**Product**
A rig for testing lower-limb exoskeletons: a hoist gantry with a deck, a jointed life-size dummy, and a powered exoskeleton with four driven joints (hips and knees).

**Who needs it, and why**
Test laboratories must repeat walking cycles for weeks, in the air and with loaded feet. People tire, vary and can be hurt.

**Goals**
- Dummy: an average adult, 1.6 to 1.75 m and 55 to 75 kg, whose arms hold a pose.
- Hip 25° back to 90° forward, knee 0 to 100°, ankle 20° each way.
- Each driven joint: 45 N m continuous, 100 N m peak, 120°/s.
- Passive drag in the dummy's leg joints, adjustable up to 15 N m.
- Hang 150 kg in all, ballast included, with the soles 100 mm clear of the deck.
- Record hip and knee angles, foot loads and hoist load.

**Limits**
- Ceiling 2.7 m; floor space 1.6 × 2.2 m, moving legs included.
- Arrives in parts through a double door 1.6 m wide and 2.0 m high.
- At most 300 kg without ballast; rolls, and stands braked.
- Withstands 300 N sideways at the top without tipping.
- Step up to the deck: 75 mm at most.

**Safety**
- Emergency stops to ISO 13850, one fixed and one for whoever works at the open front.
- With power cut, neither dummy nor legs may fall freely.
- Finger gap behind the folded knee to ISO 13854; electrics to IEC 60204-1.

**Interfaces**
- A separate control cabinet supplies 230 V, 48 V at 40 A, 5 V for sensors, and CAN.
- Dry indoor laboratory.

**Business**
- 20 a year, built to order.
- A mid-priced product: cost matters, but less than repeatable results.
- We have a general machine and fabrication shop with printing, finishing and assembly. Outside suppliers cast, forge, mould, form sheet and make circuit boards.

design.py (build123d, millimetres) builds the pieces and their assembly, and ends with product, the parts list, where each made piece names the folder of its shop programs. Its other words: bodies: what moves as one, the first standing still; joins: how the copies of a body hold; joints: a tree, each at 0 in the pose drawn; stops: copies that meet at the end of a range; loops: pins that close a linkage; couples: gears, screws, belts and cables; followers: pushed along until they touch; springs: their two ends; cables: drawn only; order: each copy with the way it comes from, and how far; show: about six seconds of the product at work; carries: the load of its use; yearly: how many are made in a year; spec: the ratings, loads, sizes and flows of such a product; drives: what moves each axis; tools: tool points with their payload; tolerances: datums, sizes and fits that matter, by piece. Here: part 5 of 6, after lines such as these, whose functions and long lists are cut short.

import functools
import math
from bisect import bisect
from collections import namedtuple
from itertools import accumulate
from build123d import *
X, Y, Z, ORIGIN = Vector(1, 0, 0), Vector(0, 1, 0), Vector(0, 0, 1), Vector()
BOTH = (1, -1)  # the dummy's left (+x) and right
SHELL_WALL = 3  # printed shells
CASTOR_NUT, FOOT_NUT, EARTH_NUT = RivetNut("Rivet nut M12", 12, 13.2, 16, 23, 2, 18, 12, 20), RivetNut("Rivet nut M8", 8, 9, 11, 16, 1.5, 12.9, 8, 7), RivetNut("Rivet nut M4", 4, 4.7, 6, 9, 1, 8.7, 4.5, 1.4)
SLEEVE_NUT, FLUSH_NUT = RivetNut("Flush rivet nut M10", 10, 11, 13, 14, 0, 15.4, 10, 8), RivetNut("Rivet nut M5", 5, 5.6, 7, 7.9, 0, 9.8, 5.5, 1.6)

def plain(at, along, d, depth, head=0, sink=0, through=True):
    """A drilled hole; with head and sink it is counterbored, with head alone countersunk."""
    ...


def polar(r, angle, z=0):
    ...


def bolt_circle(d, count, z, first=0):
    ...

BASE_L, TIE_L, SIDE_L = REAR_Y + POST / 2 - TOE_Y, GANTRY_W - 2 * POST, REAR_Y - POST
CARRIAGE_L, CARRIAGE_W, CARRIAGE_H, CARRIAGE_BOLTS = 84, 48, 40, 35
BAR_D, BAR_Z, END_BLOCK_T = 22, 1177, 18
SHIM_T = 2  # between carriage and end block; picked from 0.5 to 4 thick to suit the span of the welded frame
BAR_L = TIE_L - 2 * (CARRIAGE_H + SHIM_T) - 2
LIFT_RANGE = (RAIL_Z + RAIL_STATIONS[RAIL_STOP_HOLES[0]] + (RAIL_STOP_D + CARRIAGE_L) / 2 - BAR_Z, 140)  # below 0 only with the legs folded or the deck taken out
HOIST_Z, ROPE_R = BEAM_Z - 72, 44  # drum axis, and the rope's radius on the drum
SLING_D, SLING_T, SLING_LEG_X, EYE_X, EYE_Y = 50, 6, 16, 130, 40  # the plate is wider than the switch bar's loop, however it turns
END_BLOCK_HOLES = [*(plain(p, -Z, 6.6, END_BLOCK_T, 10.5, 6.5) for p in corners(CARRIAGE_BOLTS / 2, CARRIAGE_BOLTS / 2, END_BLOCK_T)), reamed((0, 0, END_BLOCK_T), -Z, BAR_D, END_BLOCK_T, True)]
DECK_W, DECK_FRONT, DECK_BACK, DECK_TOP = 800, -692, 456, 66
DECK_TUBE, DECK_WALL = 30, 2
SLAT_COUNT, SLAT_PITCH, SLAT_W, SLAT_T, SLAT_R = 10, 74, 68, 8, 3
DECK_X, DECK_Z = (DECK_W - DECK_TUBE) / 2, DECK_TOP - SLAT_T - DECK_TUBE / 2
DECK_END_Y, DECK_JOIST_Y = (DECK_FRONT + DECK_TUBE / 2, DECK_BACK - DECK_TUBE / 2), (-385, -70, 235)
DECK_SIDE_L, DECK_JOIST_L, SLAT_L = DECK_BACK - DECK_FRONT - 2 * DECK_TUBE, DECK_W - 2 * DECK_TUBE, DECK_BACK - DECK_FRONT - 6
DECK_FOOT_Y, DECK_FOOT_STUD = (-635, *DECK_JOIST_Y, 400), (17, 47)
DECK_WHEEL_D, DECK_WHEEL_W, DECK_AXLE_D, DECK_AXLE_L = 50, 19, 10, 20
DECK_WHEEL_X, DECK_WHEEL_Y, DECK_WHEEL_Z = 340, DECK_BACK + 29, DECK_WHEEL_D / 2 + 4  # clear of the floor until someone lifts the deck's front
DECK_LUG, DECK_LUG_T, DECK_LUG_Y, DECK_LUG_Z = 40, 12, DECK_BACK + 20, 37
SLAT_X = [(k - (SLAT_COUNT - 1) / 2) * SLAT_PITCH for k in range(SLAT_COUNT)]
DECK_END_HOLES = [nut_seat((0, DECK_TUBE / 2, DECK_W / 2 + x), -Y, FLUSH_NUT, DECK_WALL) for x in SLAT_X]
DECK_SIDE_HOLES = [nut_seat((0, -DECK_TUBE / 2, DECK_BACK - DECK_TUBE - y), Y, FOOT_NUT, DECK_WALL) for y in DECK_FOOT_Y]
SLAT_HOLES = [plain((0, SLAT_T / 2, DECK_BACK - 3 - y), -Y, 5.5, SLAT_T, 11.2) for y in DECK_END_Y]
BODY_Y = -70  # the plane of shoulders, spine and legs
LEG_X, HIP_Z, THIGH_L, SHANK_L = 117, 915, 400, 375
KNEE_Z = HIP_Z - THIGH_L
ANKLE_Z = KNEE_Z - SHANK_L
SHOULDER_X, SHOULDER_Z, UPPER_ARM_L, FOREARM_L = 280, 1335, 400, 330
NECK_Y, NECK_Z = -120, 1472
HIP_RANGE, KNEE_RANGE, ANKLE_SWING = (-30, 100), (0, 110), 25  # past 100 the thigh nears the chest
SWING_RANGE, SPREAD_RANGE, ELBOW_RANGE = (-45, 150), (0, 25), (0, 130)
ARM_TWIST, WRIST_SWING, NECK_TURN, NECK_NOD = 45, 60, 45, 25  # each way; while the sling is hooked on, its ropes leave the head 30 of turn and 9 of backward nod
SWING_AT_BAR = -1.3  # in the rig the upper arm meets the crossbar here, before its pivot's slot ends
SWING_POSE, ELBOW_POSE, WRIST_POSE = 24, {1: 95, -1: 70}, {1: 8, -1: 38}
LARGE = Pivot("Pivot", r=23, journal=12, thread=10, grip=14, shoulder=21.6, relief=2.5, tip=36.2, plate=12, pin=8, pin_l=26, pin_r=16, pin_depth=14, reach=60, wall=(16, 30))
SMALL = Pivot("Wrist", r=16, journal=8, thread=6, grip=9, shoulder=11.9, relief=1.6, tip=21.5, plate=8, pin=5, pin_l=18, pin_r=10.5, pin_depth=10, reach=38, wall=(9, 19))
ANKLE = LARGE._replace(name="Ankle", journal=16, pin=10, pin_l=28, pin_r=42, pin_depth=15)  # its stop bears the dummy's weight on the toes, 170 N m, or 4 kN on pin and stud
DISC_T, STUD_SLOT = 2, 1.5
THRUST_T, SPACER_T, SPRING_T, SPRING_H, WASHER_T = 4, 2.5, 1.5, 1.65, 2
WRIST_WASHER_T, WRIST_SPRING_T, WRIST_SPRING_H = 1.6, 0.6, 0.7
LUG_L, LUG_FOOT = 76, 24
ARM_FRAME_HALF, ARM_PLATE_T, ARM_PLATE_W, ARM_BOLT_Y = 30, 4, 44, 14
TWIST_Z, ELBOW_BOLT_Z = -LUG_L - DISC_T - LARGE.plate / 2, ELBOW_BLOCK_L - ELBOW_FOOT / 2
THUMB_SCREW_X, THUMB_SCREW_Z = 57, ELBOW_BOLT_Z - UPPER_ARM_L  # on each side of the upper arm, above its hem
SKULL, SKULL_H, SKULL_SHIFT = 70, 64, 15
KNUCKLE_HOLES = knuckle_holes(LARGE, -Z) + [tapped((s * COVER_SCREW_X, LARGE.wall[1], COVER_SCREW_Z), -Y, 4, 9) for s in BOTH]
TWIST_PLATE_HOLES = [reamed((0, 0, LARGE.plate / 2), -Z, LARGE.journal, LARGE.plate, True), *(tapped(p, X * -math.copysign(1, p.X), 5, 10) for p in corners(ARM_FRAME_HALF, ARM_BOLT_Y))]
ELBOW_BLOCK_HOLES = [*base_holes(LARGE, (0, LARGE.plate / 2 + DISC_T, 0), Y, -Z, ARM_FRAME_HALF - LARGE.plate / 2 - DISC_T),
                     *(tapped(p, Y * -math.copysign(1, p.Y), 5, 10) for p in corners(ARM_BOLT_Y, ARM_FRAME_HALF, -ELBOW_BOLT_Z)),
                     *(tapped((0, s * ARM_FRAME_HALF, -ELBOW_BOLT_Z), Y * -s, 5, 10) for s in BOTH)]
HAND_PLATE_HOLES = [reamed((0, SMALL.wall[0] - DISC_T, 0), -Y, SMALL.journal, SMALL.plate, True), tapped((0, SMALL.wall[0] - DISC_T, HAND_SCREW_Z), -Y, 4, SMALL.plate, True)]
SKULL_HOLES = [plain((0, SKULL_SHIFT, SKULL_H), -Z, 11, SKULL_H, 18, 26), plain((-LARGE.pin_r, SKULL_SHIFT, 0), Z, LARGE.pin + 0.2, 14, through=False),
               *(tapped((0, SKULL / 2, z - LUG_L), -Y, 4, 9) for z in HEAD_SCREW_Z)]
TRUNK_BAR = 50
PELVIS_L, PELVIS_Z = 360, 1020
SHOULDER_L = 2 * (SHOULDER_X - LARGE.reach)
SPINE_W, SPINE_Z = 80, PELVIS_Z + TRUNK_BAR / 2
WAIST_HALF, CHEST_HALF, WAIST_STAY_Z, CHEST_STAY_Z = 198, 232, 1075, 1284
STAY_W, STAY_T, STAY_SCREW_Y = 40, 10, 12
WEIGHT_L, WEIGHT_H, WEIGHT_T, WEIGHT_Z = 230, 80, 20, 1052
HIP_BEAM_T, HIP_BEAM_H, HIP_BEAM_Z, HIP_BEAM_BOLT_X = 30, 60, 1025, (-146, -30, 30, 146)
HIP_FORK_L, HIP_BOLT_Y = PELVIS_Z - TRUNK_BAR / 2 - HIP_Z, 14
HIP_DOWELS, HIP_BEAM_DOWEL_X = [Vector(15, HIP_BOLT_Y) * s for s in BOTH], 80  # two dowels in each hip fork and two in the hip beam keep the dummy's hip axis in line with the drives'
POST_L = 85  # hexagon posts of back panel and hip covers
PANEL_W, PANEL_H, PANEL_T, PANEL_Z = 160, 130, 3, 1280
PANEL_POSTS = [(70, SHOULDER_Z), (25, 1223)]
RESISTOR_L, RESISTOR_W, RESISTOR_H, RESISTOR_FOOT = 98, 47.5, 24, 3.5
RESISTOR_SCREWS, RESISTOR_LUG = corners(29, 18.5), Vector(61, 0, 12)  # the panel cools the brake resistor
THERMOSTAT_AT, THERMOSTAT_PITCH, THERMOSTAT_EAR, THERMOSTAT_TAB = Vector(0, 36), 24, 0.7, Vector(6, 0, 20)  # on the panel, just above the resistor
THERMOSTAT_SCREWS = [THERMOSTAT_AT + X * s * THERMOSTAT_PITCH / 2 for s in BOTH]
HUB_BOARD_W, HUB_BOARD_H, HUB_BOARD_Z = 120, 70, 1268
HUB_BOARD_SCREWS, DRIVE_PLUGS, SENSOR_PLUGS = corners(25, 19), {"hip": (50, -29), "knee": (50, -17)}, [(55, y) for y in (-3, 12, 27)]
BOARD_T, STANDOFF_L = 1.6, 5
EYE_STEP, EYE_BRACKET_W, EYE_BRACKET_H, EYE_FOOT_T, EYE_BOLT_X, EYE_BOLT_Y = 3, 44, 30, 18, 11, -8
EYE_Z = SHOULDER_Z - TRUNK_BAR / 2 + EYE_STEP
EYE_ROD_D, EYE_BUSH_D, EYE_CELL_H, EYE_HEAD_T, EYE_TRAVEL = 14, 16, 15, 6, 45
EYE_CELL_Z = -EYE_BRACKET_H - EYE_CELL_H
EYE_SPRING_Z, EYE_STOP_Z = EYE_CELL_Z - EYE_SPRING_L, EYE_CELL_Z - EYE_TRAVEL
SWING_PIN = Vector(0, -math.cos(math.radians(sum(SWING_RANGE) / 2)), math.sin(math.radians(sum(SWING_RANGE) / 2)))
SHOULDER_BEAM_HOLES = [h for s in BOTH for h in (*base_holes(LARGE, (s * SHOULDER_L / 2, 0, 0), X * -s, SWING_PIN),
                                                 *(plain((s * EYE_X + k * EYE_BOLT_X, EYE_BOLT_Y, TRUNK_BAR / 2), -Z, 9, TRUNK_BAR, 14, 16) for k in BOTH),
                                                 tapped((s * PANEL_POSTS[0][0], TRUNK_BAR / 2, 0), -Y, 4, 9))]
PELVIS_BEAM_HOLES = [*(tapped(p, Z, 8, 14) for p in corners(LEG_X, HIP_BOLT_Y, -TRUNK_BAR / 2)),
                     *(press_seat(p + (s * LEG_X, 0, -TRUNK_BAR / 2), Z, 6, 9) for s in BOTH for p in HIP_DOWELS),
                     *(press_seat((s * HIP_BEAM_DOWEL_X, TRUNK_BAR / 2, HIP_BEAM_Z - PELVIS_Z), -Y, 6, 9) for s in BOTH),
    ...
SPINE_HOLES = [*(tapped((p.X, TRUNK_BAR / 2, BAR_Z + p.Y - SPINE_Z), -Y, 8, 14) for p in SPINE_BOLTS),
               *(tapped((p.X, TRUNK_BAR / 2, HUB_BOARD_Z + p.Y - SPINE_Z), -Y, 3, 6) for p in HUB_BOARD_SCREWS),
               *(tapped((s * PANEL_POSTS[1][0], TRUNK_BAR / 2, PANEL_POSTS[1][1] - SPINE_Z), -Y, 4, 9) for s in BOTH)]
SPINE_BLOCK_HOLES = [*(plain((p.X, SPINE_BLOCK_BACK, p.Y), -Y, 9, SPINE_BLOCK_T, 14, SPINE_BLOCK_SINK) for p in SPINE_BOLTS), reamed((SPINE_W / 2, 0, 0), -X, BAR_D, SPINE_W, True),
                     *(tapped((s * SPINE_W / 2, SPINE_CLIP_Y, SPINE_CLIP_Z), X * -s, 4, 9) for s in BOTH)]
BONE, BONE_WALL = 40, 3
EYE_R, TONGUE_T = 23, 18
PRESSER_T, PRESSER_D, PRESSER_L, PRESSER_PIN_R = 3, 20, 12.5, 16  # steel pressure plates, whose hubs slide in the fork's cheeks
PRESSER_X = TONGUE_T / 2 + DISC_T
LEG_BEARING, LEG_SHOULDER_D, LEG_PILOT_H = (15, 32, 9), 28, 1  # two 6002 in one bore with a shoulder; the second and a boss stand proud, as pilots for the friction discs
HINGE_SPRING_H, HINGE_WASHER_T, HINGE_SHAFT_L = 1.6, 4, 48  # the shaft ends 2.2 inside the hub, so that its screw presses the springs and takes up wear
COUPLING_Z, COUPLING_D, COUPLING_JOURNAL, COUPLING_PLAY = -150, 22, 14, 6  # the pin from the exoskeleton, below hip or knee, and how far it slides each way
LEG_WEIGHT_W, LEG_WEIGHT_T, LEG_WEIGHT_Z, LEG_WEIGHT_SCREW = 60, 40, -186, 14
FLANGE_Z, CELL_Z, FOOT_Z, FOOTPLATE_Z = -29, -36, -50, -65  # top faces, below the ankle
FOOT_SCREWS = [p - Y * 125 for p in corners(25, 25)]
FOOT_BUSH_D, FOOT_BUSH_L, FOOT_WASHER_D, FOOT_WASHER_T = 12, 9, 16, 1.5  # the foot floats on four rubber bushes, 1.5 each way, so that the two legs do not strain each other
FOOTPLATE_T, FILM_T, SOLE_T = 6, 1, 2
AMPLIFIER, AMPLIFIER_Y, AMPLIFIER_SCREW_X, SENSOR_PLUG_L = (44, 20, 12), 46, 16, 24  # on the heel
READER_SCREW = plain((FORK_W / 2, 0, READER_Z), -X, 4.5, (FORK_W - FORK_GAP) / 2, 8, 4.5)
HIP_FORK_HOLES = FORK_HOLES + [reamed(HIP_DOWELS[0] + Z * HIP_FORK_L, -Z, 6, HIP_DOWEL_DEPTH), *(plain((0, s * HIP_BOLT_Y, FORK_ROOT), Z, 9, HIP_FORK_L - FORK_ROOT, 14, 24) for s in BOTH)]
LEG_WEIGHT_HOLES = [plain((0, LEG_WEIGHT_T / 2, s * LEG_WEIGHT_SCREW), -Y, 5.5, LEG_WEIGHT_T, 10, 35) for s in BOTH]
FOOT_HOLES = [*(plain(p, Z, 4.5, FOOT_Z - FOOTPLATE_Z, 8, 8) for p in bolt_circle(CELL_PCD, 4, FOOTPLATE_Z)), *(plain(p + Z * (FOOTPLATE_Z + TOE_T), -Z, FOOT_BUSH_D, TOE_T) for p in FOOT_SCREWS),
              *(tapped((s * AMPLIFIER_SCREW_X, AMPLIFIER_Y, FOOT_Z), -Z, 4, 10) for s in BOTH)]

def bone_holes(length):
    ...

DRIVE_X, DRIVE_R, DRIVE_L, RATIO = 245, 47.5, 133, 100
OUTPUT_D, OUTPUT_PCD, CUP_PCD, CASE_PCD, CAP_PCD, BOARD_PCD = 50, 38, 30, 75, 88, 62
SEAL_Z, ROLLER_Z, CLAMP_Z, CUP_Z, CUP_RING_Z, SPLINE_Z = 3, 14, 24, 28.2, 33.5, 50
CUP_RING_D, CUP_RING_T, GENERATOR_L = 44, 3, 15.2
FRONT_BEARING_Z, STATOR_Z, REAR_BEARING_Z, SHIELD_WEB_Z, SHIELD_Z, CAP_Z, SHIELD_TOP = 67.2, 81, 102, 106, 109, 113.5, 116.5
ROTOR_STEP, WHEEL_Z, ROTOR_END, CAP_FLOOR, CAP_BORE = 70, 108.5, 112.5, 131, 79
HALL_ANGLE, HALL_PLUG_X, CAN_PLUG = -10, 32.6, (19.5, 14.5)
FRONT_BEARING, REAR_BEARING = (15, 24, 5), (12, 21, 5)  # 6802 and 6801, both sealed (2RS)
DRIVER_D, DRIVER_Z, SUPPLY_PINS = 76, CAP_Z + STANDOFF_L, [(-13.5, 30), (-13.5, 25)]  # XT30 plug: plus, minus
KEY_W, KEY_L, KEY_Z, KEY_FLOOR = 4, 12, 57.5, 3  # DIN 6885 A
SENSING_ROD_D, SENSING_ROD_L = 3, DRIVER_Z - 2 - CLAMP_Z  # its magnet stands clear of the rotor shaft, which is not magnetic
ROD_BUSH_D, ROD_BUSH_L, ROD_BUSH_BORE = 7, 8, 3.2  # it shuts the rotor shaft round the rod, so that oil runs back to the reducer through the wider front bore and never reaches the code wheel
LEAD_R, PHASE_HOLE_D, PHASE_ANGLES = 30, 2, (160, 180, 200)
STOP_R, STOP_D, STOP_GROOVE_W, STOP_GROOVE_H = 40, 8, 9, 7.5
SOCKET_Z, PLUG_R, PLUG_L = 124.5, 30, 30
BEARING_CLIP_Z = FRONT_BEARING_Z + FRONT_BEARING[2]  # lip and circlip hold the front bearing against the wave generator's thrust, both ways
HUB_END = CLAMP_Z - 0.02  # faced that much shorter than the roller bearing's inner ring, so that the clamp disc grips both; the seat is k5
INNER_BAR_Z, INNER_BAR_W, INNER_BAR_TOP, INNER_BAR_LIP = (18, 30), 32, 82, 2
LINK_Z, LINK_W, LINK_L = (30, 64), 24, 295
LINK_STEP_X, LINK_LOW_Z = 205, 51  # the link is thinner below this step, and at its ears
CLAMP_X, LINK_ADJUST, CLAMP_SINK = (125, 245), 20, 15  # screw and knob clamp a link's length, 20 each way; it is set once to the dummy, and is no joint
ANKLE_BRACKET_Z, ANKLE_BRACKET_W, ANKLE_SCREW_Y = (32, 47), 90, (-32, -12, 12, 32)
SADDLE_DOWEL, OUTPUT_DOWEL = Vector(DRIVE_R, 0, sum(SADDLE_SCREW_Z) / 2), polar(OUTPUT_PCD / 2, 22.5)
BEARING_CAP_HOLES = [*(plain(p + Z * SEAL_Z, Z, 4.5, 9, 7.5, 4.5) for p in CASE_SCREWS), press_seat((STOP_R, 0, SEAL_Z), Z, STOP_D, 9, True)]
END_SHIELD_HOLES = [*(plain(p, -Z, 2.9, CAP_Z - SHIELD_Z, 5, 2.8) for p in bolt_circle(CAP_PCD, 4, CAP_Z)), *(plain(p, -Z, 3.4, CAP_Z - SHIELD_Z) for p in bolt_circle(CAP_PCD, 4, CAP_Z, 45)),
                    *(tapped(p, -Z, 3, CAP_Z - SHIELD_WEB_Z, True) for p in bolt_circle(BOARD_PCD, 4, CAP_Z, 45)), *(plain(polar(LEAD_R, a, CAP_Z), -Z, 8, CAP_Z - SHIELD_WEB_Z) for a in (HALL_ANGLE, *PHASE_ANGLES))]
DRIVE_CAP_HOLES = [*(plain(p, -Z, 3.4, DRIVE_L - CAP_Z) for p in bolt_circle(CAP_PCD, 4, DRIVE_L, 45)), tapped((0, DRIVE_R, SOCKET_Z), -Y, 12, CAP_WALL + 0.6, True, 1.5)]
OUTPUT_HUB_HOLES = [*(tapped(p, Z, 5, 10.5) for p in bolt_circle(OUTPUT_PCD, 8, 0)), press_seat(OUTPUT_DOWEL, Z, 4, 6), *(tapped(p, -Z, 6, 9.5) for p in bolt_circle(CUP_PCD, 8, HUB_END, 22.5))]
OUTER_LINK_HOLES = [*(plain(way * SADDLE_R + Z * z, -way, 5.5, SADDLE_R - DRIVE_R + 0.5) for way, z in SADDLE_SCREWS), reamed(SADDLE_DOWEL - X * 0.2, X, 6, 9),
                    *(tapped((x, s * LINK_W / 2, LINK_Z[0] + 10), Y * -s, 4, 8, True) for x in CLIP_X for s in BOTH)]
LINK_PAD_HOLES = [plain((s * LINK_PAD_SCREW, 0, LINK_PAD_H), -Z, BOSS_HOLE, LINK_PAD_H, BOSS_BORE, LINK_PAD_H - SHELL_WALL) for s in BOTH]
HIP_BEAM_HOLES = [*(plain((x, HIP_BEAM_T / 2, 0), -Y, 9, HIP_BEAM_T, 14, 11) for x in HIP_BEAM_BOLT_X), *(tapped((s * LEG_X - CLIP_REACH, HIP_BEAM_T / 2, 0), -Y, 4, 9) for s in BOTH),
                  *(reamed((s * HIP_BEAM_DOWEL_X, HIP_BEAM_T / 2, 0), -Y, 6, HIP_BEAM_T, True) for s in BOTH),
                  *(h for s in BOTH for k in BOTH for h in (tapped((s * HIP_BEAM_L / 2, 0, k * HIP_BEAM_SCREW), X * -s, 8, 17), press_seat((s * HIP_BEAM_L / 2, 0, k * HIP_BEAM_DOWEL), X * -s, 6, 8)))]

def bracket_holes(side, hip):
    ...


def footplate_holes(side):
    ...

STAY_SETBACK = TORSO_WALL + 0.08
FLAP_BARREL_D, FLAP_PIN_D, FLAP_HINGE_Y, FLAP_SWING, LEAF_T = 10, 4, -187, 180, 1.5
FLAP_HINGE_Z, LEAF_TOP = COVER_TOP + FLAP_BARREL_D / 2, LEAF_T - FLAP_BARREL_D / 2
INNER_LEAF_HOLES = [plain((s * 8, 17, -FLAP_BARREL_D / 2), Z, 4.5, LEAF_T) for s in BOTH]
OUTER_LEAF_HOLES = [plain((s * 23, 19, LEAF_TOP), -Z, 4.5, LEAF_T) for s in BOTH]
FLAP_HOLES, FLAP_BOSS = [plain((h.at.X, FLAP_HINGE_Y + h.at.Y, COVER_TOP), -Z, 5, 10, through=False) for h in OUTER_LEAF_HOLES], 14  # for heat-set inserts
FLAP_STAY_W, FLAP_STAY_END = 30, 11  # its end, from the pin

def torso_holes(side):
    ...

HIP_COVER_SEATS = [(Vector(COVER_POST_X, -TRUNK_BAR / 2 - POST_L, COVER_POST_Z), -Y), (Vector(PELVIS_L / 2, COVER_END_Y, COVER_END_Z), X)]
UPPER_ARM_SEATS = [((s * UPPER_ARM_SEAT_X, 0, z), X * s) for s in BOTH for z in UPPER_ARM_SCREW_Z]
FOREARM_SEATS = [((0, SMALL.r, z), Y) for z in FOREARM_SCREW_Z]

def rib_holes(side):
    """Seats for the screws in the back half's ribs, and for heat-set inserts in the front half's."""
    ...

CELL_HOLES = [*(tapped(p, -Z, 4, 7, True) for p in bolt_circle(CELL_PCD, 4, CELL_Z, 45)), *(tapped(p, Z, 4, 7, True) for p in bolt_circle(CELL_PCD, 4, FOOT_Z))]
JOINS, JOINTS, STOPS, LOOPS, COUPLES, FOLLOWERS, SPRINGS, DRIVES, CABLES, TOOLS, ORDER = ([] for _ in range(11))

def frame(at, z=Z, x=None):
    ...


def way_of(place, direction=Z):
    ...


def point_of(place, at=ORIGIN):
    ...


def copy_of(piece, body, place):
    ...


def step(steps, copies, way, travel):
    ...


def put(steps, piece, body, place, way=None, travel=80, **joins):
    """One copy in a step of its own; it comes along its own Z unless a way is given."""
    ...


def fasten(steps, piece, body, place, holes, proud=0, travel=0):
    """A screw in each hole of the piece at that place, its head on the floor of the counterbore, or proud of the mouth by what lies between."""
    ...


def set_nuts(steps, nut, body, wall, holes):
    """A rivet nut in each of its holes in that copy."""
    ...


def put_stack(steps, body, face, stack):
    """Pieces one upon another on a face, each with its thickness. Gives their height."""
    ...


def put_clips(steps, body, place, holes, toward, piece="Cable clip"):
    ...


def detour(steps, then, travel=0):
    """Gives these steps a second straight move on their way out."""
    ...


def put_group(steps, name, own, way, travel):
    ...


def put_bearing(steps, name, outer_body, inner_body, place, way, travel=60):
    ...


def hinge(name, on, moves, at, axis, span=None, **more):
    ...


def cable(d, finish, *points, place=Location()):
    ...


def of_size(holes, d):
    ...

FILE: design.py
def build_deck():
    deck = []
    ends = [frame((-DECK_W / 2, y, DECK_Z), X, Y) for y in DECK_END_Y]
    front = put(deck, "Deck end", "frame", ends[0])
    sides = {s: put(deck, "Deck side", "frame", frame((s * DECK_X, DECK_BACK - DECK_TUBE, DECK_Z), -Y, X), Y, weld=front) for s in BOTH}
    back = put(deck, "Deck end", "frame", ends[1], Y, weld=list(sides.values()))
    for y in DECK_JOIST_Y:
        put(deck, "Deck joist", "frame", frame((-DECK_JOIST_L / 2, y, DECK_Z), X, Y), Z, weld=list(sides.values()))
    for s in BOTH:
        put(deck, "Deck lug", "frame", Pos(s * DECK_WHEEL_X, DECK_LUG_Y, DECK_LUG_Z), Y, weld=back)
    for s in BOTH:
        axle = frame((s * (DECK_WHEEL_X + DECK_LUG_T / 2), DECK_WHEEL_Y, DECK_WHEEL_Z), X * s)
        step(deck, [copy_of("Deck wheel screw", "frame", axle), copy_of("Deck wheel", "frame", axle * Pos(0, 0, (DECK_AXLE_L - DECK_WHEEL_W) / 2))], X * s, 40)
        set_nuts(deck, FOOT_NUT, "frame", sides[s], DECK_SIDE_HOLES)
        for y in DECK_FOOT_Y:
            own = []
            foot = put(own, "Deck foot", "frame", Pos(s * DECK_X, y, 0))
            put(own, "Thin nut M8", "frame", frame((s * DECK_X, y, DECK_Z - DECK_TUBE / 2 - FOOT_NUT.proud), -Z), Z, 40)
            put_group(deck, f"{foot} with nut", own, -Z, 50)
    for y, end in zip(DECK_END_Y, (front, back)):
        set_nuts(deck, FLUSH_NUT, "frame", end, DECK_END_HOLES)
        for s in BOTH:
            put(deck, "Deck plug", "frame", frame((s * DECK_W / 2, y, DECK_Z), X * s, Y), press=end)
    for x in SLAT_X:
        slat = frame((x, DECK_BACK - 3, DECK_TOP - SLAT_T / 2), -Y, X)
        put(deck, "Deck slat", "frame", slat, Z)
        fasten(deck, "Countersunk screw M5x20", "frame", slat, SLAT_HOLES)
    put_group(ORDER, "deck", deck, -Y, 1500)  # it stands free on the floor between the base rails, and is listed with the frame


SHOULDER_BEAM, PELVIS_BEAM, SPINE, TORSO = Pos(0, BODY_Y, SHOULDER_Z), Pos(0, BODY_Y, PELVIS_Z), Pos(0, BODY_Y, SPINE_Z), Pos(0, BODY_Y, 0)
SPINE_BACK, FLAP_HINGE = BODY_Y + TRUNK_BAR / 2, TORSO * Pos(0, FLAP_HINGE_Y, FLAP_HINGE_Z)
HUB_BOARD, PANEL = frame((0, SPINE_BACK + STANDOFF_L, HUB_BOARD_Z), Y, -X), frame((0, SPINE_BACK + POST_L, PANEL_Z), Y, -X)

SIDE = {1: "left", -1: "right"}


def put_board(steps, piece, body, place, points):
    step(steps, [copy_of("Board standoff", body, place * Pos(p - Z * STANDOFF_L)) for p in points], way_of(place), 120)
    board = put(steps, piece, body, place, travel=120)
    fasten(steps, "Cap screw M3x5", body, place, [plain(p, -Z, 3, BOARD_T) for p in points], BOARD_T, 120)
    return board


def put_reader(steps, body, place):
    put(steps, "Joint encoder reader", body, place, -Y)
    fasten(steps, "Cap screw M4x12", body, place, [READER_SCREW])


def line_fork(steps, fork_copy, body, place):
    """A pressure plate in each cheek, and the pin that keeps it from turning."""
    for k in BOTH:
        put(steps, "Dowel pin 6x10", body, place * frame((k * (PRESSER_X + 0.5), 0, PRESSER_PIN_R), X * k), travel=30, press=fork_copy)
        put(steps, "Hinge pressure plate", body, place * frame((k * PRESSER_X, 0, 0), X * k, Z), X * -k, PRESSER_L)
        detour(steps[-1:], Z * -60)


def put_sprung_eye(steps, s):
    own, body, seat = [], f"{SIDE[s]} sling eye", Pos(s * EYE_X, BODY_Y + EYE_Y, EYE_Z)
    bracket = put(own, "Sling bracket", "trunk", seat)
    for z in (-EYE_BRACKET_H, -EYE_BRACKET_H / 2):
        put(own, "Sling bush", "trunk", seat * Pos(0, 0, z), press=bracket)
    cell = put(own, "Sling load cell", "trunk", seat * Pos(0, 0, EYE_CELL_Z), -Z)
    spring = put(own, "Sling spring", "trunk", seat * Pos(0, 0, EYE_SPRING_Z), -Z)
    sling_rod = put(own, "Sling rod", body, seat, -Z, 200)
    lifting_eye = put(own, "Lifting eye", body, seat)
    put_group(steps, body, own, Y, 80)
    JOINTS.append({"name": body, "type": "slide", "on": "trunk", "moves": body, "at": point_of(seat, Z * -EYE_BRACKET_H / 2), "axis": Z, "range": [0, EYE_TRAVEL]})
    STOPS.extend({"joint": body, "at": end, "between": pair} for end, pair in ((0, [lifting_eye, bracket]), (EYE_TRAVEL, [sling_rod, cell])))
    SPRINGS.append({"copy": spring, "from": [body, point_of(seat, Z * EYE_SPRING_Z)], "to": ["trunk", point_of(seat, Z * EYE_CELL_Z)]})


def build_trunk():
    crossbar, trunk, belly, panel = [], [], [], []
    centre, ends = Pos(0, 0, BAR_Z), [frame((s * (TIE_L / 2 - CARRIAGE_H - SHIM_T), 0, BAR_Z), X * -s, Z) for s in BOTH]
    bar_copy = put(crossbar, "Crossbar", "trunk", frame((-BAR_L / 2, 0, BAR_Z), X, -Z))
    spine_block = put(crossbar, "Spine block", "trunk", centre, -X, BAR_L / 2 + SPINE_W, weld=bar_copy)  # fillets of 4 all round carry the hip drives' reaction
    for s, place in zip(BOTH, ends):
        put(crossbar, "End block", "trunk", place, X * s, weld=bar_copy)
    put_clips(crossbar, "trunk", centre, of_size(SPINE_BLOCK_HOLES, 4), Y, "Twin cable clip")
    put_group(ORDER, "crossbar", crossbar, -Y, 200)
    TOOLS.append({"on": spine_block, "at": centre.position, "payload_kg": 60})  # ballast, which brings the load on the rope to about 150 kg
    for place in ends:
        put(ORDER, "Carriage shim", "trunk", place * Pos(0, 0, -SHIM_T), -Y)
        fasten(ORDER, "Cap screw M6x20", "trunk", place, END_BLOCK_HOLES[:4])

    spine = put(trunk, "Spine", "trunk", SPINE)
    pelvis = put(trunk, "Pelvis beam", "trunk", PELVIS_BEAM, -Z, weld=spine)  # fillets at the spine's flanks; front and back are dressed flush for weight and hip beam
    shoulders = put(trunk, "Shoulder beam", "trunk", SHOULDER_BEAM, weld=spine)
    put(trunk, "Neck post", "trunk", Pos(0, NECK_Y, SHOULDER_Z - TRUNK_BAR / 2), -Y, weld=shoulders)
    for s in BOTH:
        for piece, half, z in (("Waist stay", WAIST_HALF, WAIST_STAY_Z), ("Chest stay", CHEST_HALF, CHEST_STAY_Z)):
            put(trunk, piece, "trunk", frame((s * (half - STAY_SETBACK), BODY_Y, z - STAY_T / 2), Z, X * -s), Y, weld=spine)
    for s in BOTH:
        hip = Pos(s * LEG_X, BODY_Y, HIP_Z)
        for p in HIP_DOWELS:
            put(trunk, "Dowel pin 6x16", "trunk", hip * Pos(p + Z * (HIP_FORK_L - 7)), -Z, press=pelvis)
        put(trunk, "Dowel pin 6x16", "trunk", frame((s * HIP_BEAM_DOWEL_X, SPINE_BACK - 9, HIP_BEAM_Z), Y), press=pelvis)
        fork_copy = put(trunk, "Hip fork", "trunk", hip, -Z)
        fasten(trunk, "Cap screw M8x30", "trunk", hip, of_size(HIP_FORK_HOLES, 9), travel=130)
        put_reader(trunk, "trunk", hip)
        line_fork(trunk, fork_copy, "trunk", hip)
    weight = put(belly, "Trunk weight", "trunk", frame((-WEIGHT_L / 2, BODY_Y - (TRUNK_BAR + WEIGHT_T) / 2, WEIGHT_Z), X, Y))
    put(belly, "Flap stay", "trunk", FLAP_HINGE * frame((0, FLAP_STAY_END, LEAF_TOP + STAY_T / 2), Y, X), -Y, weld=weight)
    put_group(trunk, "weight with stay", belly, -Y, 80)
    fasten(trunk, "Cap screw M8x30", "trunk", PELVIS_BEAM, [h for h in of_size(PELVIS_BEAM_HOLES, 8) if h.along == Y], WEIGHT_T)
    for s in BOTH:
        put_sprung_eye(trunk, s)
    fasten(trunk, "Cap screw M8x50", "trunk", SHOULDER_BEAM, of_size(SHOULDER_BEAM_HOLES, 9))
    put_group(ORDER, "trunk frame", trunk, -Y, 300)
    fasten(ORDER, "Cap screw M8x50", "trunk", centre, SPINE_BLOCK_HOLES[:4])

    put_board(ORDER, "Distribution board", "trunk", HUB_BOARD, HUB_BOARD_SCREWS)
    for place, holes in ((SHOULDER_BEAM, SHOULDER_BEAM_HOLES), (SPINE, SPINE_HOLES), (PELVIS_BEAM, PELVIS_BEAM_HOLES)):
        fasten(ORDER, "Hexagon post", "trunk", place, [h for h in of_size(holes, 4) if h.along.Y], travel=100)
    put(panel, "Back panel", "trunk", PANEL)
    for piece, at, points, foot, bolt, nut in (("Brake resistor", ORIGIN, RESISTOR_SCREWS, RESISTOR_FOOT, "Cap screw M4x12", "Nut M4"),
                                               ("Thermostat", THERMOSTAT_AT, THERMOSTAT_SCREWS, THERMOSTAT_EAR, "Button screw M3x10", "Nut M3")):
        put(panel, piece, "trunk", PANEL * Pos(at), -Y)
        step(panel, [copy_of(bolt, "trunk", PANEL * frame(p - Z * foot, -Z, X)) for p in points], -Y, 40)
        step(panel, [copy_of(nut, "trunk", PANEL * Pos(p + Z * PANEL_T)) for p in points], Y, 30)
    put_group(ORDER, "back panel", panel, Y, 80)
    fasten(ORDER, "Button screw M4x10", "trunk", PANEL, [plain((s * x, z - PANEL_Z, PANEL_T), -Z, 4, PANEL_T) for x, z in PANEL_POSTS for s in BOTH])


def put_shell(steps, piece, body, place, seats):
    shell = put(steps, piece, body, place, way_of(place, -Z), 420)
    fasten(steps, "Button screw M4x10", body, place, [plain(at, -way, 4, 0) for at, way in seats], SHELL_WALL, 120)
    return shell


def line_tongue(steps, tongue, body, fork_body, place, scale):
    """Two bearings in a tongue, a friction disc on each cheek, and the encoder's scale round its rim."""
    for k in BOTH[::-1]:
        outer, _ = put_bearing(steps, "Hinge bearing", body, fork_body, place * frame((LEG_PILOT_H, 0, 0), X * k), X)
        JOINS.append([outer, tongue, "press"])
        put(steps, "Hinge friction disc", body, place * frame((k * TONGUE_T / 2, 0, 0), X * k), glue=tongue)
    if scale:
        put(steps, "Joint encoder scale", body, place, travel=60, glue=tongue)


def close_hinge(steps, body, place, s):
    """Two disc springs rim to rim, shaft, washer and screw. The screw draws the pressure plates onto the friction discs, and sets the joint's drag from 0 to 20 N m over 1.1 of travel."""
    own, hub = [], PRESSER_X + PRESSER_L
    put(own, "Hinge shaft", body, place * frame((s * (hub + 2 * HINGE_SPRING_H), 0, 0), X * -s, Y))
    for k in (s, -s):
        put(own, "Hinge spring", body, place * frame((s * (hub + HINGE_SPRING_H), 0, 0), X * k), X * -s)
    put_group(steps, f"{body} hinge shaft, {SIDE[s]}", own, X * s, 80)
    for piece, x in (("Hinge washer", 0), ("Hinge screw", HINGE_WASHER_T)):
        put(steps, piece, body, place * frame((-s * (hub + x), 0, 0), X * -s), travel=40)


def build_dummy_leg(s):
    side, leg = SIDE[s], []
    thigh, shank, foot = (f"{side} {link}" for link in ("thigh", "shank", "foot"))
    hip, knee, ankle = (Pos(s * LEG_X, BODY_Y, z) for z in (HIP_Z, KNEE_Z, ANKLE_Z))
    for link, body, above, top, bottom in (("Thigh", thigh, "trunk", hip, knee), ("Shank", shank, thigh, knee, ankle)):
        own, holes = [], bone_holes(top.position.Z - bottom.position.Z)
        line_tongue(own, put(own, "Leg tongue", body, top), body, above, top, True)
        set_nuts(own, FLUSH_NUT, body, put(own, f"{link} bone", body, top, -Z), holes)
        line_fork(own, put(own, "Leg fork", body, bottom, -Z), body, bottom)
        fasten(own, "Cap screw M8x20", body, top, of_size(holes, 8.5))
        if body == thigh:
            put_reader(own, body, bottom)
        weight = top * Pos(0, (BONE + LEG_WEIGHT_T) / 2, LEG_WEIGHT_Z)
        put(own, f"{link} weight", body, weight, Y)
        fasten(own, "Cap screw M5x16", body, weight, LEG_WEIGHT_HOLES)
        put(own, "Slide block", body, top * frame((-s * (BONE / 2 + 3), 0, COUPLING_Z), X * s, Z))  # it slides only as far as the axes are out of line, and is listed with its bone
        put_group(leg, body, own, -Z, 80)
    close_hinge(leg, thigh, knee, s)
    own = []
    line_tongue(own, put(own, "Ankle tongue", foot, ankle), foot, shank, ankle, False)
    put(own, "Ankle load cell", foot, ankle, -Z)
    fasten(own, "Cap screw M4x12", foot, ankle, CELL_HOLES[:4], FLANGE_Z - CELL_Z, 80)
    put(own, "Foot", foot, ankle, -Z)
    fasten(own, "Cap screw M4x12", foot, ankle, FOOT_HOLES[:4])
    heel = ankle * Pos(0, AMPLIFIER_Y, FOOT_Z)
    amplifier = put(own, "Foot amplifier", foot, heel)
    fasten(own, "Cap screw M4x20", foot, ankle, of_size(FOOT_HOLES, 4), AMPLIFIER[2])
    put(own, "Sensor plug", foot, heel * Pos(0, 0, AMPLIFIER[2]), press=amplifier)
    put_group(leg, foot, own, -Z, 80)
    close_hinge(leg, shank, ankle, s)
    put_group(ORDER, f"{side} leg", leg, -Y, 300)
    close_hinge(ORDER, "trunk", hip, s)
    hinge(f"{side} dummy hip", "trunk", thigh, hip.position, -X, HIP_RANGE)
    hinge(f"{side} dummy knee", thigh, shank, knee.position, X, KNEE_RANGE)
    for body, top in ((thigh, hip), (shank, knee)):
        LOOPS.append({"between": [body, f"{body} link"], "type": "slot", "at": top.position + Z * COUPLING_Z, "axis": X, "along": Z})
    LOOPS.append({"between": [shank, foot], "at": ankle.position, "axis": X})  # the dummy's ankle hinge; its foot floats only as far as the axes are out of line, and is listed with the footplate


def build_leg_shells(s):
    for link, z in (("thigh", HIP_Z), ("shank", KNEE_Z)):
        body, place, own = f"{SIDE[s]} {link}", Pos(s * LEG_X, BODY_Y, z), []
        front = put(own, f"{body.capitalize()} front shell", body, place)
        for h in rib_holes(-1):
            put(own, "Shell insert", body, place * frame(h.at, -h.along), press=front)  # knurled, and melted in
        put_group(ORDER, f"{body} front", own, -Y, 150)
        put(ORDER, f"{body.capitalize()} back shell", body, place, Y, 150)
        fasten(ORDER, "Cap screw M4x50", body, place, rib_holes(1))


def build_drive(name, place, s, upper, lower):
    """The steps of one drive. Its housing is part of the lower link, and its output of the upper."""
    gear, motor, rotor, out, spinner = [], [], [], way_of(place), f"{name} rotor"
    at = lambda z: place * Pos(0, 0, z)
    rear = place * Rot(0, 0, 90 - 90 * s)  # the socket faces backward on both legs
    shaft = put(rotor, "Rotor shaft", spinner, place)
    put(rotor, "Rod bush", spinner, at(ROTOR_END - ROD_BUSH_L), press=shaft)
    magnets = put(rotor, "Frameless motor rotor", spinner, at(STATOR_Z), glue=shaft)
    JOINS.append([put_bearing(rotor, "Rear rotor bearing", lower, spinner, at(REAR_BEARING_Z), out)[1], shaft, "press"])
    put(rotor, "Rotor key", spinner, place * frame((0, KEY_FLOOR, KEY_Z), Y, Z), travel=30, press=shaft)  # tight in a P9 keyway, drawn at its nominal size
    housing = put(motor, "Motor housing", lower, place)
    JOINS.append([put_bearing(motor, "Front rotor bearing", lower, spinner, at(FRONT_BEARING_Z), out)[1], shaft, "press"])
    put(motor, "Bearing circlip", lower, at(BEARING_CLIP_Z))
    stator, *wound = (copy_of(f"Frameless motor {part}", lower, rear * Location(Z * STATOR_Z, (0, 0, HALL_ANGLE))) for part in ("stack", "windings", "leads"))
    step(motor, [stator, *wound], out, 80)
    JOINS.append([stator, housing, "glue"])
    put_group(motor, spinner, rotor, out, 80)
    put(motor, "Bearing wave washer", lower, at(REAR_BEARING_Z + REAR_BEARING[2]))
    shield = put(motor, "End shield", lower, rear)
    fasten(motor, "Cap screw M2.5x8", lower, rear, END_SHIELD_HOLES[:4])
    put(motor, "Rotor code wheel", spinner, at(WHEEL_Z), glue=shaft)
    put(motor, "Bearing spacer", spinner, at(SPLINE_Z + GENERATOR_L), -out)
    generator = put(motor, "Wave generator", spinner, at(SPLINE_Z), -out)
    put(motor, "Rotor circlip", spinner, at(SPLINE_Z - 1), -out)

    case = put(gear, "Gear housing", lower, place)
    put(gear, "Dowel pin 6x16", lower, place * frame(SADDLE_DOWEL - X * 8, X), travel=30, press=case)
    output = []
    hub = put(output, "Output hub", upper, place)
    JOINS.append([put_bearing(output, "Crossed roller bearing", lower, upper, at(ROLLER_Z), out)[1], hub, "press"])
    put_group(gear, f"{name} output", output, -out, 60)
    put(gear, "Dowel pin 4x12", upper, place * frame(OUTPUT_DOWEL + Z * 6, -Z), press=hub)
    disc = put(gear, "Clamp disc", upper, place)
    cup = put(gear, "Flexspline", upper, at(SPLINE_Z))
    put(gear, "Cup ring", upper, at(CUP_RING_Z))
    fasten(gear, "Cap screw M6x20", upper, place, OUTPUT_HUB_HOLES[-8:], CUP_RING_Z + CUP_RING_T - HUB_END, 60)  # at 12 kN each they hold 216 N m
    put(gear, "Circular spline", lower, at(SPLINE_Z))
    put_group(gear, f"{name} motor", motor, out, 60)
    cap = put(gear, "Bearing cap", lower, place, -out)
    fasten(gear, "Cap screw M4x60", lower, place, BEARING_CAP_HOLES[:-1])
    put(gear, "Output seal", lower, at(SEAL_Z), -out, press=cap)  # its rubber coat is 0.3 oversize, and is drawn as fitted
    put(gear, "Hardened pin 8x16", lower, place * frame((STOP_R, 0, 11.5), -Z), press=cap)
    sensing_rod = put(gear, "Sensing rod", upper, at(CLAMP_Z), travel=120, glue=disc)
    put(gear, "Output encoder magnet", upper, at(CLAMP_Z + SENSING_ROD_L - 3), glue=sensing_rod)
    put(gear, "Thermal pad", lower, rear * Pos(-19.5, 0, CAP_Z), glue=shield)  # it sticks by its own tack, and is drawn as the board squeezes it
    put_board(gear, "Driver board", lower, rear * Pos(0, 0, DRIVER_Z), bolt_circle(BOARD_PCD, 4, 0, 45))
    put(gear, "Cap O-ring", lower, at(CAP_Z + 0.7))  # squeezed 18% in the cap's chamfer; the cap's screws stand outside it
    lid, seat = [], rear * frame((0, DRIVE_R, SOCKET_Z), Y, -Z)
    put(lid, "Drive cap", lower, rear)
    socket = put(lid, "Drive socket", lower, seat, travel=40)  # its leads then get their two plugs, which go on the board before the cap is shut
    put_group(gear, f"{name} cap", lid, out, 80)
    fasten(gear, "Button screw M3x30", lower, rear, DRIVE_CAP_HOLES[:4])
    put(gear, "Drive plug", lower, seat, travel=40, press=socket)  # a push-pull latch holds it
    top, high = DRIVER_Z + BOARD_T, SOCKET_Z + 3.5
    for (x, y), colour, k in zip(SUPPLY_PINS, ("red rubber", "black rubber"), BOTH):  # the loop lets the cap be lifted off
        loop = [((-2 * k, CAP_BORE / 2, high), -Y), ((-2 * k, 4, high), -Y), ((14, -9 - 2 * k, high), X), ((27 + 1.5 * k, 4, high), Y), ((14, y, high - 2), -X), ((6, y, top + 2.6), -X), ((x + 3, y, top + 2.6), -X)]
        cable(2, colour, *((lower, *point) for point in loop), place=rear)
    loop = [((0, CAP_BORE / 2, high + 1.5), -Y), ((0, 4, high + 1.5), -Y), ((CAN_PLUG[0] / 2, -4, high + 1.5), X), ((CAN_PLUG[0], 6, high + 1.5), Y), ((*CAN_PLUG, top), -Z)]
    cable(1.2, "blue rubber", *((lower, *point) for point in loop), place=rear)
    for angle in PHASE_ANGLES:
        cable(1.8, "black rubber", (lower, polar(LEAD_R, angle, STATOR_Z + 24.2), Z), (lower, polar(LEAD_R, angle, DRIVER_Z), Z), place=rear)
    hall = [(polar(LEAD_R, HALL_ANGLE, STATOR_Z + 24.2), Z), (polar(LEAD_R + 1, HALL_ANGLE, CAP_Z), Z), (polar(LEAD_R + 5, HALL_ANGLE, SHIELD_TOP + 0.6), polar(1, HALL_ANGLE)),
            (polar((DRIVER_D + CAP_BORE) / 4, HALL_ANGLE, DRIVER_Z + 1), Z), (polar((DRIVER_D + CAP_BORE) / 4, HALL_ANGLE, top + 6), Z), ((HALL_PLUG_X, 0, top + 6), -Z), ((HALL_PLUG_X, 0, top), -Z)]
    cable(0.8, "black rubber", *((lower, *point) for point in hall), place=rear)  # the Hall sensors' five-core ribbon is drawn as one round lead
    axis, span = (-X, HIP_RANGE) if upper == "trunk" else (X, KNEE_RANGE)
    hinge(name, upper, lower, point_of(at(ROLLER_Z + 5)), axis, span)
    hinge(spinner, lower, spinner, point_of(at(STATOR_Z)), axis)
    COUPLES.append({"follows": spinner, "drive": name, "ratio": RATIO, "between": [generator, cup], "unit": True})
    DRIVES.append({"joint": name, "by": [stator, magnets], "rated": 54, "peak": 120, "speed": 132, "brake": False})
    return gear


# What lies between a pivot's plate and its nut. The thrust bearing or washer keeps the plate from working the nut loose
SHOULDER_STACK = [("Thrust bearing", THRUST_T), *[("Disc spring 12", SPRING_T)] * 2, ("Disc spring 12", SPRING_H), ("Washer 10", WASHER_T)]  # holds 40 N m; the level arm asks 13
STACKS = {LARGE: [("Thrust bearing", THRUST_T), ("Washer 12", SPACER_T), ("Disc spring 12", SPRING_H), ("Washer 10", WASHER_T)],  # holds 13 N m; the level forearm asks 3.4
          ANKLE: [("Washer 12", SPACER_T), ("Thrust bearing", THRUST_T), ("Disc spring 12", SPRING_H), ("Washer 10", WASHER_T)],  # the first washer bridges the bush
          SMALL: [("Thrust washer", WRIST_WASHER_T), ("Disc spring 8", WRIST_SPRING_H), ("Washer 6", WRIST_WASHER_T)]}  # holds 1.3 N m; the hand asks 0.35


def open_pivot(steps, size, body, base, face):
    """Stud, stop pin and friction disc, on the face whose Z points out of the base and whose X points to the pin."""
    pin = put(steps, f"Hardened pin {size.pin}x{size.pin_l}", body, face * Pos(size.pin_r, 0, -size.pin_depth), press=base)
    put(steps, f"{size.name} stud", body, face, **({"way": way_of(face, -Z), "press": base} if size is ANKLE else {}))
    return pin, put(steps, f"{size.name} friction disc", body, face)


def shut_pivot(steps, size, body, face, stack=None):
    put_stack(steps, body, face * Pos(0, 0, DISC_T + size.plate), [*(stack or STACKS[size]), (f"Lock nut M{size.thread}", 0)])


def set_by_hand(name, on, moves, face, axis, span, pin, disc, plate):
    hinge(name, on, moves, point_of(face, Z * 8), axis, span, holds_by=[disc, plate])
    STOPS.extend({"joint": name, "at": end, "between": [plate, pin]} for end in span)


def pivot(steps, name, size, on, base, face, piece, moves, place, axis, span, stack=None):
    """A whole friction pivot, with the slotted piece that turns on it."""
    pin, disc = open_pivot(steps, size, on, base, face)
    plate = put(steps, piece, moves, place, way_of(face))
    shut_pivot(steps, size, on, face, stack)
    set_by_hand(name, on, moves, face, axis, span, pin, disc, plate)
    return plate


def build_exoskeleton_leg(s):
    side, leg = SIDE[s], []
    thigh, shank, foot, out = f"{side} thigh link", f"{side} shank link", f"{side} foot", X * s
    hip, knee, ankle = (frame((s * DRIVE_X, BODY_Y, z), out, -Z) for z in (HIP_Z, KNEE_Z, ANKLE_Z))
    for joint, place, upper, lower, bar_piece in (("hip", hip, "trunk", thigh, "Thigh bar"), ("knee", knee, thigh, shank, "Shank bar")):
        own, holes = build_drive(f"{side} {joint}", place, s, upper, lower), bracket_holes(s, joint == "hip")
        put(own, f"{side.title()} {joint} bracket", upper, place, -out)
        fasten(own, "Cap screw M5x16", upper, place, holes[:8])
        put(own, "Outer link", lower, place, -Z)
        fasten(own, "Cap screw M5x16", lower, place, OUTER_LINK_HOLES[:4])
        inner = put(own, bar_piece, lower, place, -out)
        for piece, x, z in (("Washer 8", CLAMP_X[0], LINK_Z[1] - CLAMP_SINK), ("Cap screw M8x30", CLAMP_X[0], LINK_Z[1] - CLAMP_SINK + 1.6), ("Star knob", CLAMP_X[1], LINK_LOW_Z)):
            put(own, piece, lower, place * Pos(x, 0, z))
        put(own, "Coupling pin", lower, place * Pos(-COUPLING_Z, 0, 0), -out)
        pad = place * frame((-COUPLING_Z, 0, INNER_BAR_Z[0]), -Z, X)
        put(own, "Link pad", lower, pad, travel=180)
        fasten(own, "Button screw M4x10", lower, pad, LINK_PAD_HOLES)
        clips = [h for h in of_size(OUTER_LINK_HOLES, 4) if h.at.Y * s > 0 and joint == "hip"]
        put_clips(own, lower, place, clips, Z)
        fasten(own, "Button screw M4x6", lower, place, [h for h in of_size(OUTER_LINK_HOLES, 4) if h not in clips])
        put_group(leg, lower, own, -Z, 120)
    fasten(leg, "Cap screw M8x30", thigh, knee, of_size(holes, 9))
    put(leg, "Ankle bush", shank, ankle * Pos(0, 0, INNER_BAR_Z[0]), press=inner)

    own, plate = [], Pos(s * LEG_X, BODY_Y, ANKLE_Z + FOOTPLATE_Z - FOOTPLATE_T)
    bracket = put(own, "Ankle bracket", foot, ankle)
    face = ankle * frame((0, 0, ANKLE_BRACKET_Z[0]), -Z, X)
    pin, disc = open_pivot(own, ANKLE, foot, bracket, face)
    JOINS.append([disc, bracket, "glue"])  # bonded like a brake lining, as the stop pin stands outside it
    layer = put(own, f"{side.title()} footplate", foot, plate, -Z)
    TOOLS.append({"on": layer, "at": point_of(plate, Z * FOOTPLATE_T), "payload_kg": 2})  # a shoe and ballast
    fasten(own, "Countersunk screw M5x20", foot, plate, of_size(footplate_holes(s), 5.5))
    for piece, top, thickness in (("Sole pressure sensor", 0, FILM_T), ("Sole", -FILM_T, SOLE_T)):
        layer = put(own, piece, foot, plate * frame((0, 0, top - thickness * (s > 0)), Z * s, out), -Z, glue=layer)
    put_group(leg, f"{side} footplate", own, out, 220)
    shut_pivot(leg, ANKLE, foot, face)
    set_by_hand(f"{side} ankle", shank, foot, face, -X, (-ANKLE_SWING, ANKLE_SWING), pin, disc, inner)
    joints, lifted = {joint["name"]: joint for joint in JOINTS}, {"hoist": round(math.degrees(LIFT_RANGE[1] / ROPE_R))}  # the foot is lifted off the deck first, and the arm spread out of the thigh's way
    for joint, first in (("hip", {f"{side} knee": 30, f"{side} shoulder spread": SPREAD_RANGE[1]}), ("knee", {f"{side} hip": 10}), ("ankle", {})):
        joints[f"{side} {joint}"]["after"] = lifted | first
    put_group(ORDER, f"{side} exoskeleton leg", leg, out, 220)
    fasten(ORDER, "Cap screw M8x20", "trunk", hip, of_size(bracket_holes(s, True), 9))
    for p in FOOT_SCREWS:
        seat = plate * Pos(p + Z * FOOTPLATE_T)
        step(ORDER, [copy_of(piece, foot, seat) for piece in ("Foot bush", "Foot bush core")], Z, 30)
        put_stack(ORDER, foot, seat * Pos(0, 0, FOOT_BUSH_L), [("Wide washer 4", FOOT_WASHER_T), ("Cap screw M4x16", 0)])


def build_hip_frame():
    place = Pos(0, SPINE_BACK + HIP_BEAM_T / 2, HIP_BEAM_Z)
    beam = put(ORDER, "Hip beam", "trunk", place, Y)
    fasten(ORDER, "Cap screw M8x30", "trunk", place, of_size(HIP_BEAM_HOLES, 9))
    put_clips(ORDER, "trunk", place, of_size(HIP_BEAM_HOLES, 4), X)
    for h in (h for h in of_size(HIP_BEAM_HOLES, 6) if h.along.X):
        put(ORDER, "Dowel pin 6x16", "trunk", place * frame(h.at + h.along * h.depth, -h.along), travel=30, press=beam)


def build_pelvis():
    for s in BOTH:
        put(ORDER, f"{SIDE[s].title()} hip cover", "trunk", TORSO, -Y, 200)
        fasten(ORDER, "Button screw M4x10", "trunk", TORSO, [plain((s * at.X, at.Y, at.Z), Vector(-s * way.X, -way.Y), 4, 0) for at, way in HIP_COVER_SEATS], SHELL_WALL, 40)
    own = []
    leaves = [copy_of("Flap hinge inner leaf", "trunk", FLAP_HINGE), copy_of("Flap hinge outer leaf", "flap", FLAP_HINGE)]
    step(ORDER, leaves, -Y, 60)
    fasten(ORDER, "Button screw M4x10", "trunk", FLAP_HINGE, INNER_LEAF_HOLES)
    flap = put(own, "Pelvis cover", "flap", TORSO)
    for h in FLAP_HOLES:
        put(own, "Shell insert", "flap", TORSO * Pos(h.at), press=flap)
    put_group(ORDER, "flap", own, -Y, 200)
    fasten(ORDER, "Button screw M4x10", "flap", FLAP_HINGE, OUTER_LEAF_HOLES)
    hinge("pelvis flap", "trunk", "flap", FLAP_HINGE.position, -X, (0, FLAP_SWING))
    STOPS.append({"joint": "pelvis flap", "at": 0, "between": [leaves[1], "Flap stay-1"]})
    FOLLOWERS.append({"joint": "pelvis flap", "between": [flap, *(f"{SIDE[s].title()} thigh front shell-1" for s in BOTH)], "toward": -1})


def build_head_and_shells():
    centre = Pos(0, NECK_Y, NECK_Z)
    upright = centre * frame(ORIGIN, -Z, Y)
    knuckle_copy = pivot(ORDER, "neck turn", LARGE, "trunk", "Neck post-1", upright * frame((0, 0, LARGE.reach), -Z, -Y), "Neck knuckle", "neck", upright, Z, (-NECK_TURN, NECK_TURN))
    lug_copy = pivot(ORDER, "neck nod", LARGE, "neck", knuckle_copy, upright * frame((0, LARGE.wall[0], 0), -Y, -Z), "Skull lug", "head", upright, X, (-NECK_NOD, NECK_NOD))
    put(ORDER, "Neck shell", "neck", centre, travel=140)
    fasten(ORDER, "Button screw M4x10", "neck", upright, of_size(KNUCKLE_HOLES, 4), SHELL_WALL, 50)
    weight = centre * Pos(0, -SKULL_SHIFT, LUG_L)
    put(ORDER, "Hardened pin 8x26", "head", centre * Pos(-LARGE.pin_r, 0, LUG_L - LARGE.pin_depth), press=lug_copy)
    put(ORDER, "Skull weight", "head", weight)
    fasten(ORDER, "Cap screw M10x50", "head", weight, SKULL_HOLES[:1])
    for piece, side in (("Chest shell", -1), ("Back shell", 1)):
        put(ORDER, piece, "trunk", TORSO, Y * side, 260)
        if side < 0:  # its hem is lifted over the flap's hinge
            ORDER[-1]["from"] = Z
            detour(ORDER[-1:], Y * -260, FLAP_BARREL_D - 1)
        fasten(ORDER, "Button screw M4x10", "trunk", TORSO, torso_holes(side), -0.5)
    put(ORDER, "Head shell", "head", centre, travel=160)
    fasten(ORDER, "Button screw M4x10", "head", weight, of_size(SKULL_HOLES, 4), SHELL_WALL, 70)

def build_arm(s):
    side, arm = SIDE[s], []
    shoulder, yoke, upper, forearm, wrist, hand = (f"{side} {link}" for link in ("shoulder", "arm yoke", "upper arm", "forearm", "wrist", "hand"))
    top = Pos(s * SHOULDER_X, BODY_Y, SHOULDER_Z) * Rot(-SWING_POSE, 0, 0)
    elbow = top * Pos(0, 0, -UPPER_ARM_L)
    bent = elbow * Rot(-ELBOW_POSE[s], 0, 0)
    cuff = bent * Pos(0, 0, -FOREARM_L)
    palm = cuff * Rot(0, s * WRIST_POSE[s], 0)

    lug_copy = put(arm, "Arm lug", yoke, top)
    twist, block_place = top * Pos(0, 0, TWIST_Z), elbow * frame(ORIGIN, -Z, Y * s)
    pivot(arm, f"{side} arm twist", LARGE, yoke, lug_copy, top * frame((0, 0, -LUG_L), -Z, -Y), "Twist plate", upper, twist, way_of(top), (-ARM_TWIST, ARM_TWIST))
    for k in BOTH:
        put(arm, "Arm plate", upper, top * frame((k * ARM_FRAME_HALF, 0, 0), X * k, -Z))
    fasten(arm, "Button screw M5x12", upper, twist, of_size(TWIST_PLATE_HOLES, 5), ARM_PLATE_T)
    elbow_block = put(arm, "Elbow block", upper, block_place)
    fasten(arm, "Button screw M5x12", upper, block_place, ELBOW_BLOCK_HOLES[2:-2], ARM_PLATE_T)
    sleeve_copy = put_shell(arm, "Upper arm shell", upper, top, UPPER_ARM_SEATS)
    fasten(arm, "Thumb screw", upper, block_place, ELBOW_BLOCK_HOLES[-2:], THUMB_SCREW_X - ARM_FRAME_HALF, 50)
    bone_place = bent * Rot(0, 0, 90)
    bone_copy = pivot(arm, f"{side} elbow", LARGE, upper, elbow_block, block_place * frame((0, LARGE.plate / 2 + DISC_T, 0), -Y, -Z), "Forearm bone", forearm, bone_place, -X,
                      [v - ELBOW_POSE[s] for v in ELBOW_RANGE])
    put_shell(arm, "Forearm shell", forearm, bent, FOREARM_SEATS)
    knuckle_copy = pivot(arm, f"{side} wrist twist", SMALL, forearm, bone_copy, cuff * frame((0, 0, SMALL.reach), -Z, -Y), "Wrist knuckle", wrist, cuff, way_of(cuff), (-WRIST_SWING, WRIST_SWING))
    first = len(arm)
    pivot(arm, f"{side} wrist bend", SMALL, wrist, knuckle_copy, cuff * frame((0, SMALL.wall[0], 0), -Y, Z), "Hand plate", hand, palm, way_of(cuff, Y * s),
          (-WRIST_SWING - WRIST_POSE[s], WRIST_SWING - WRIST_POSE[s]))
    detour(arm[first:], way_of(cuff, -Z) * 60, SMALL.tip + 1)
    put(arm, f"{side.title()} hand", hand, palm, way_of(palm, -Z), 100)
    fasten(arm, "Button screw M4x10", hand, palm, HAND_PLATE_HOLES[1:], SHELL_WALL, 60)

    inward = top * Rot(0, -90 * s, 0)
    knuckle_copy = pivot(ORDER, f"{side} shoulder swing", LARGE, "trunk", "Shoulder beam-1", SHOULDER_BEAM * frame((s * SHOULDER_L / 2, 0, 0), X * s, SWING_PIN), "Shoulder knuckle", shoulder, inward, -X,
                         (SWING_AT_BAR - SWING_POSE, SWING_RANGE[1] - SWING_POSE), SHOULDER_STACK)
    JOINTS[-1]["after"] = {f"{side} shoulder spread": SPREAD_RANGE[1]}  # the elbow passes outside the hip drive
    STOPS[-2]["between"] = [sleeve_copy, "Crossbar-1"]
    face = inward * frame((0, LARGE.wall[0], 0), -Y, -Z)
    pin, disc = open_pivot(ORDER, LARGE, shoulder, knuckle_copy, face)
    put_group(ORDER, f"{side} arm", arm, way_of(face), 200)
    shut_pivot(ORDER, LARGE, shoulder, face, SHOULDER_STACK)
    set_by_hand(f"{side} shoulder spread", shoulder, yoke, face, way_of(top, Y * -s), SPREAD_RANGE, pin, disc, lug_copy)
    put(ORDER, f"{side.title()} shoulder cap", shoulder, top, travel=140)
    fasten(ORDER, "Button screw M4x10", shoulder, inward, of_size(KNUCKLE_HOLES, 4), SHELL_WALL, 50)
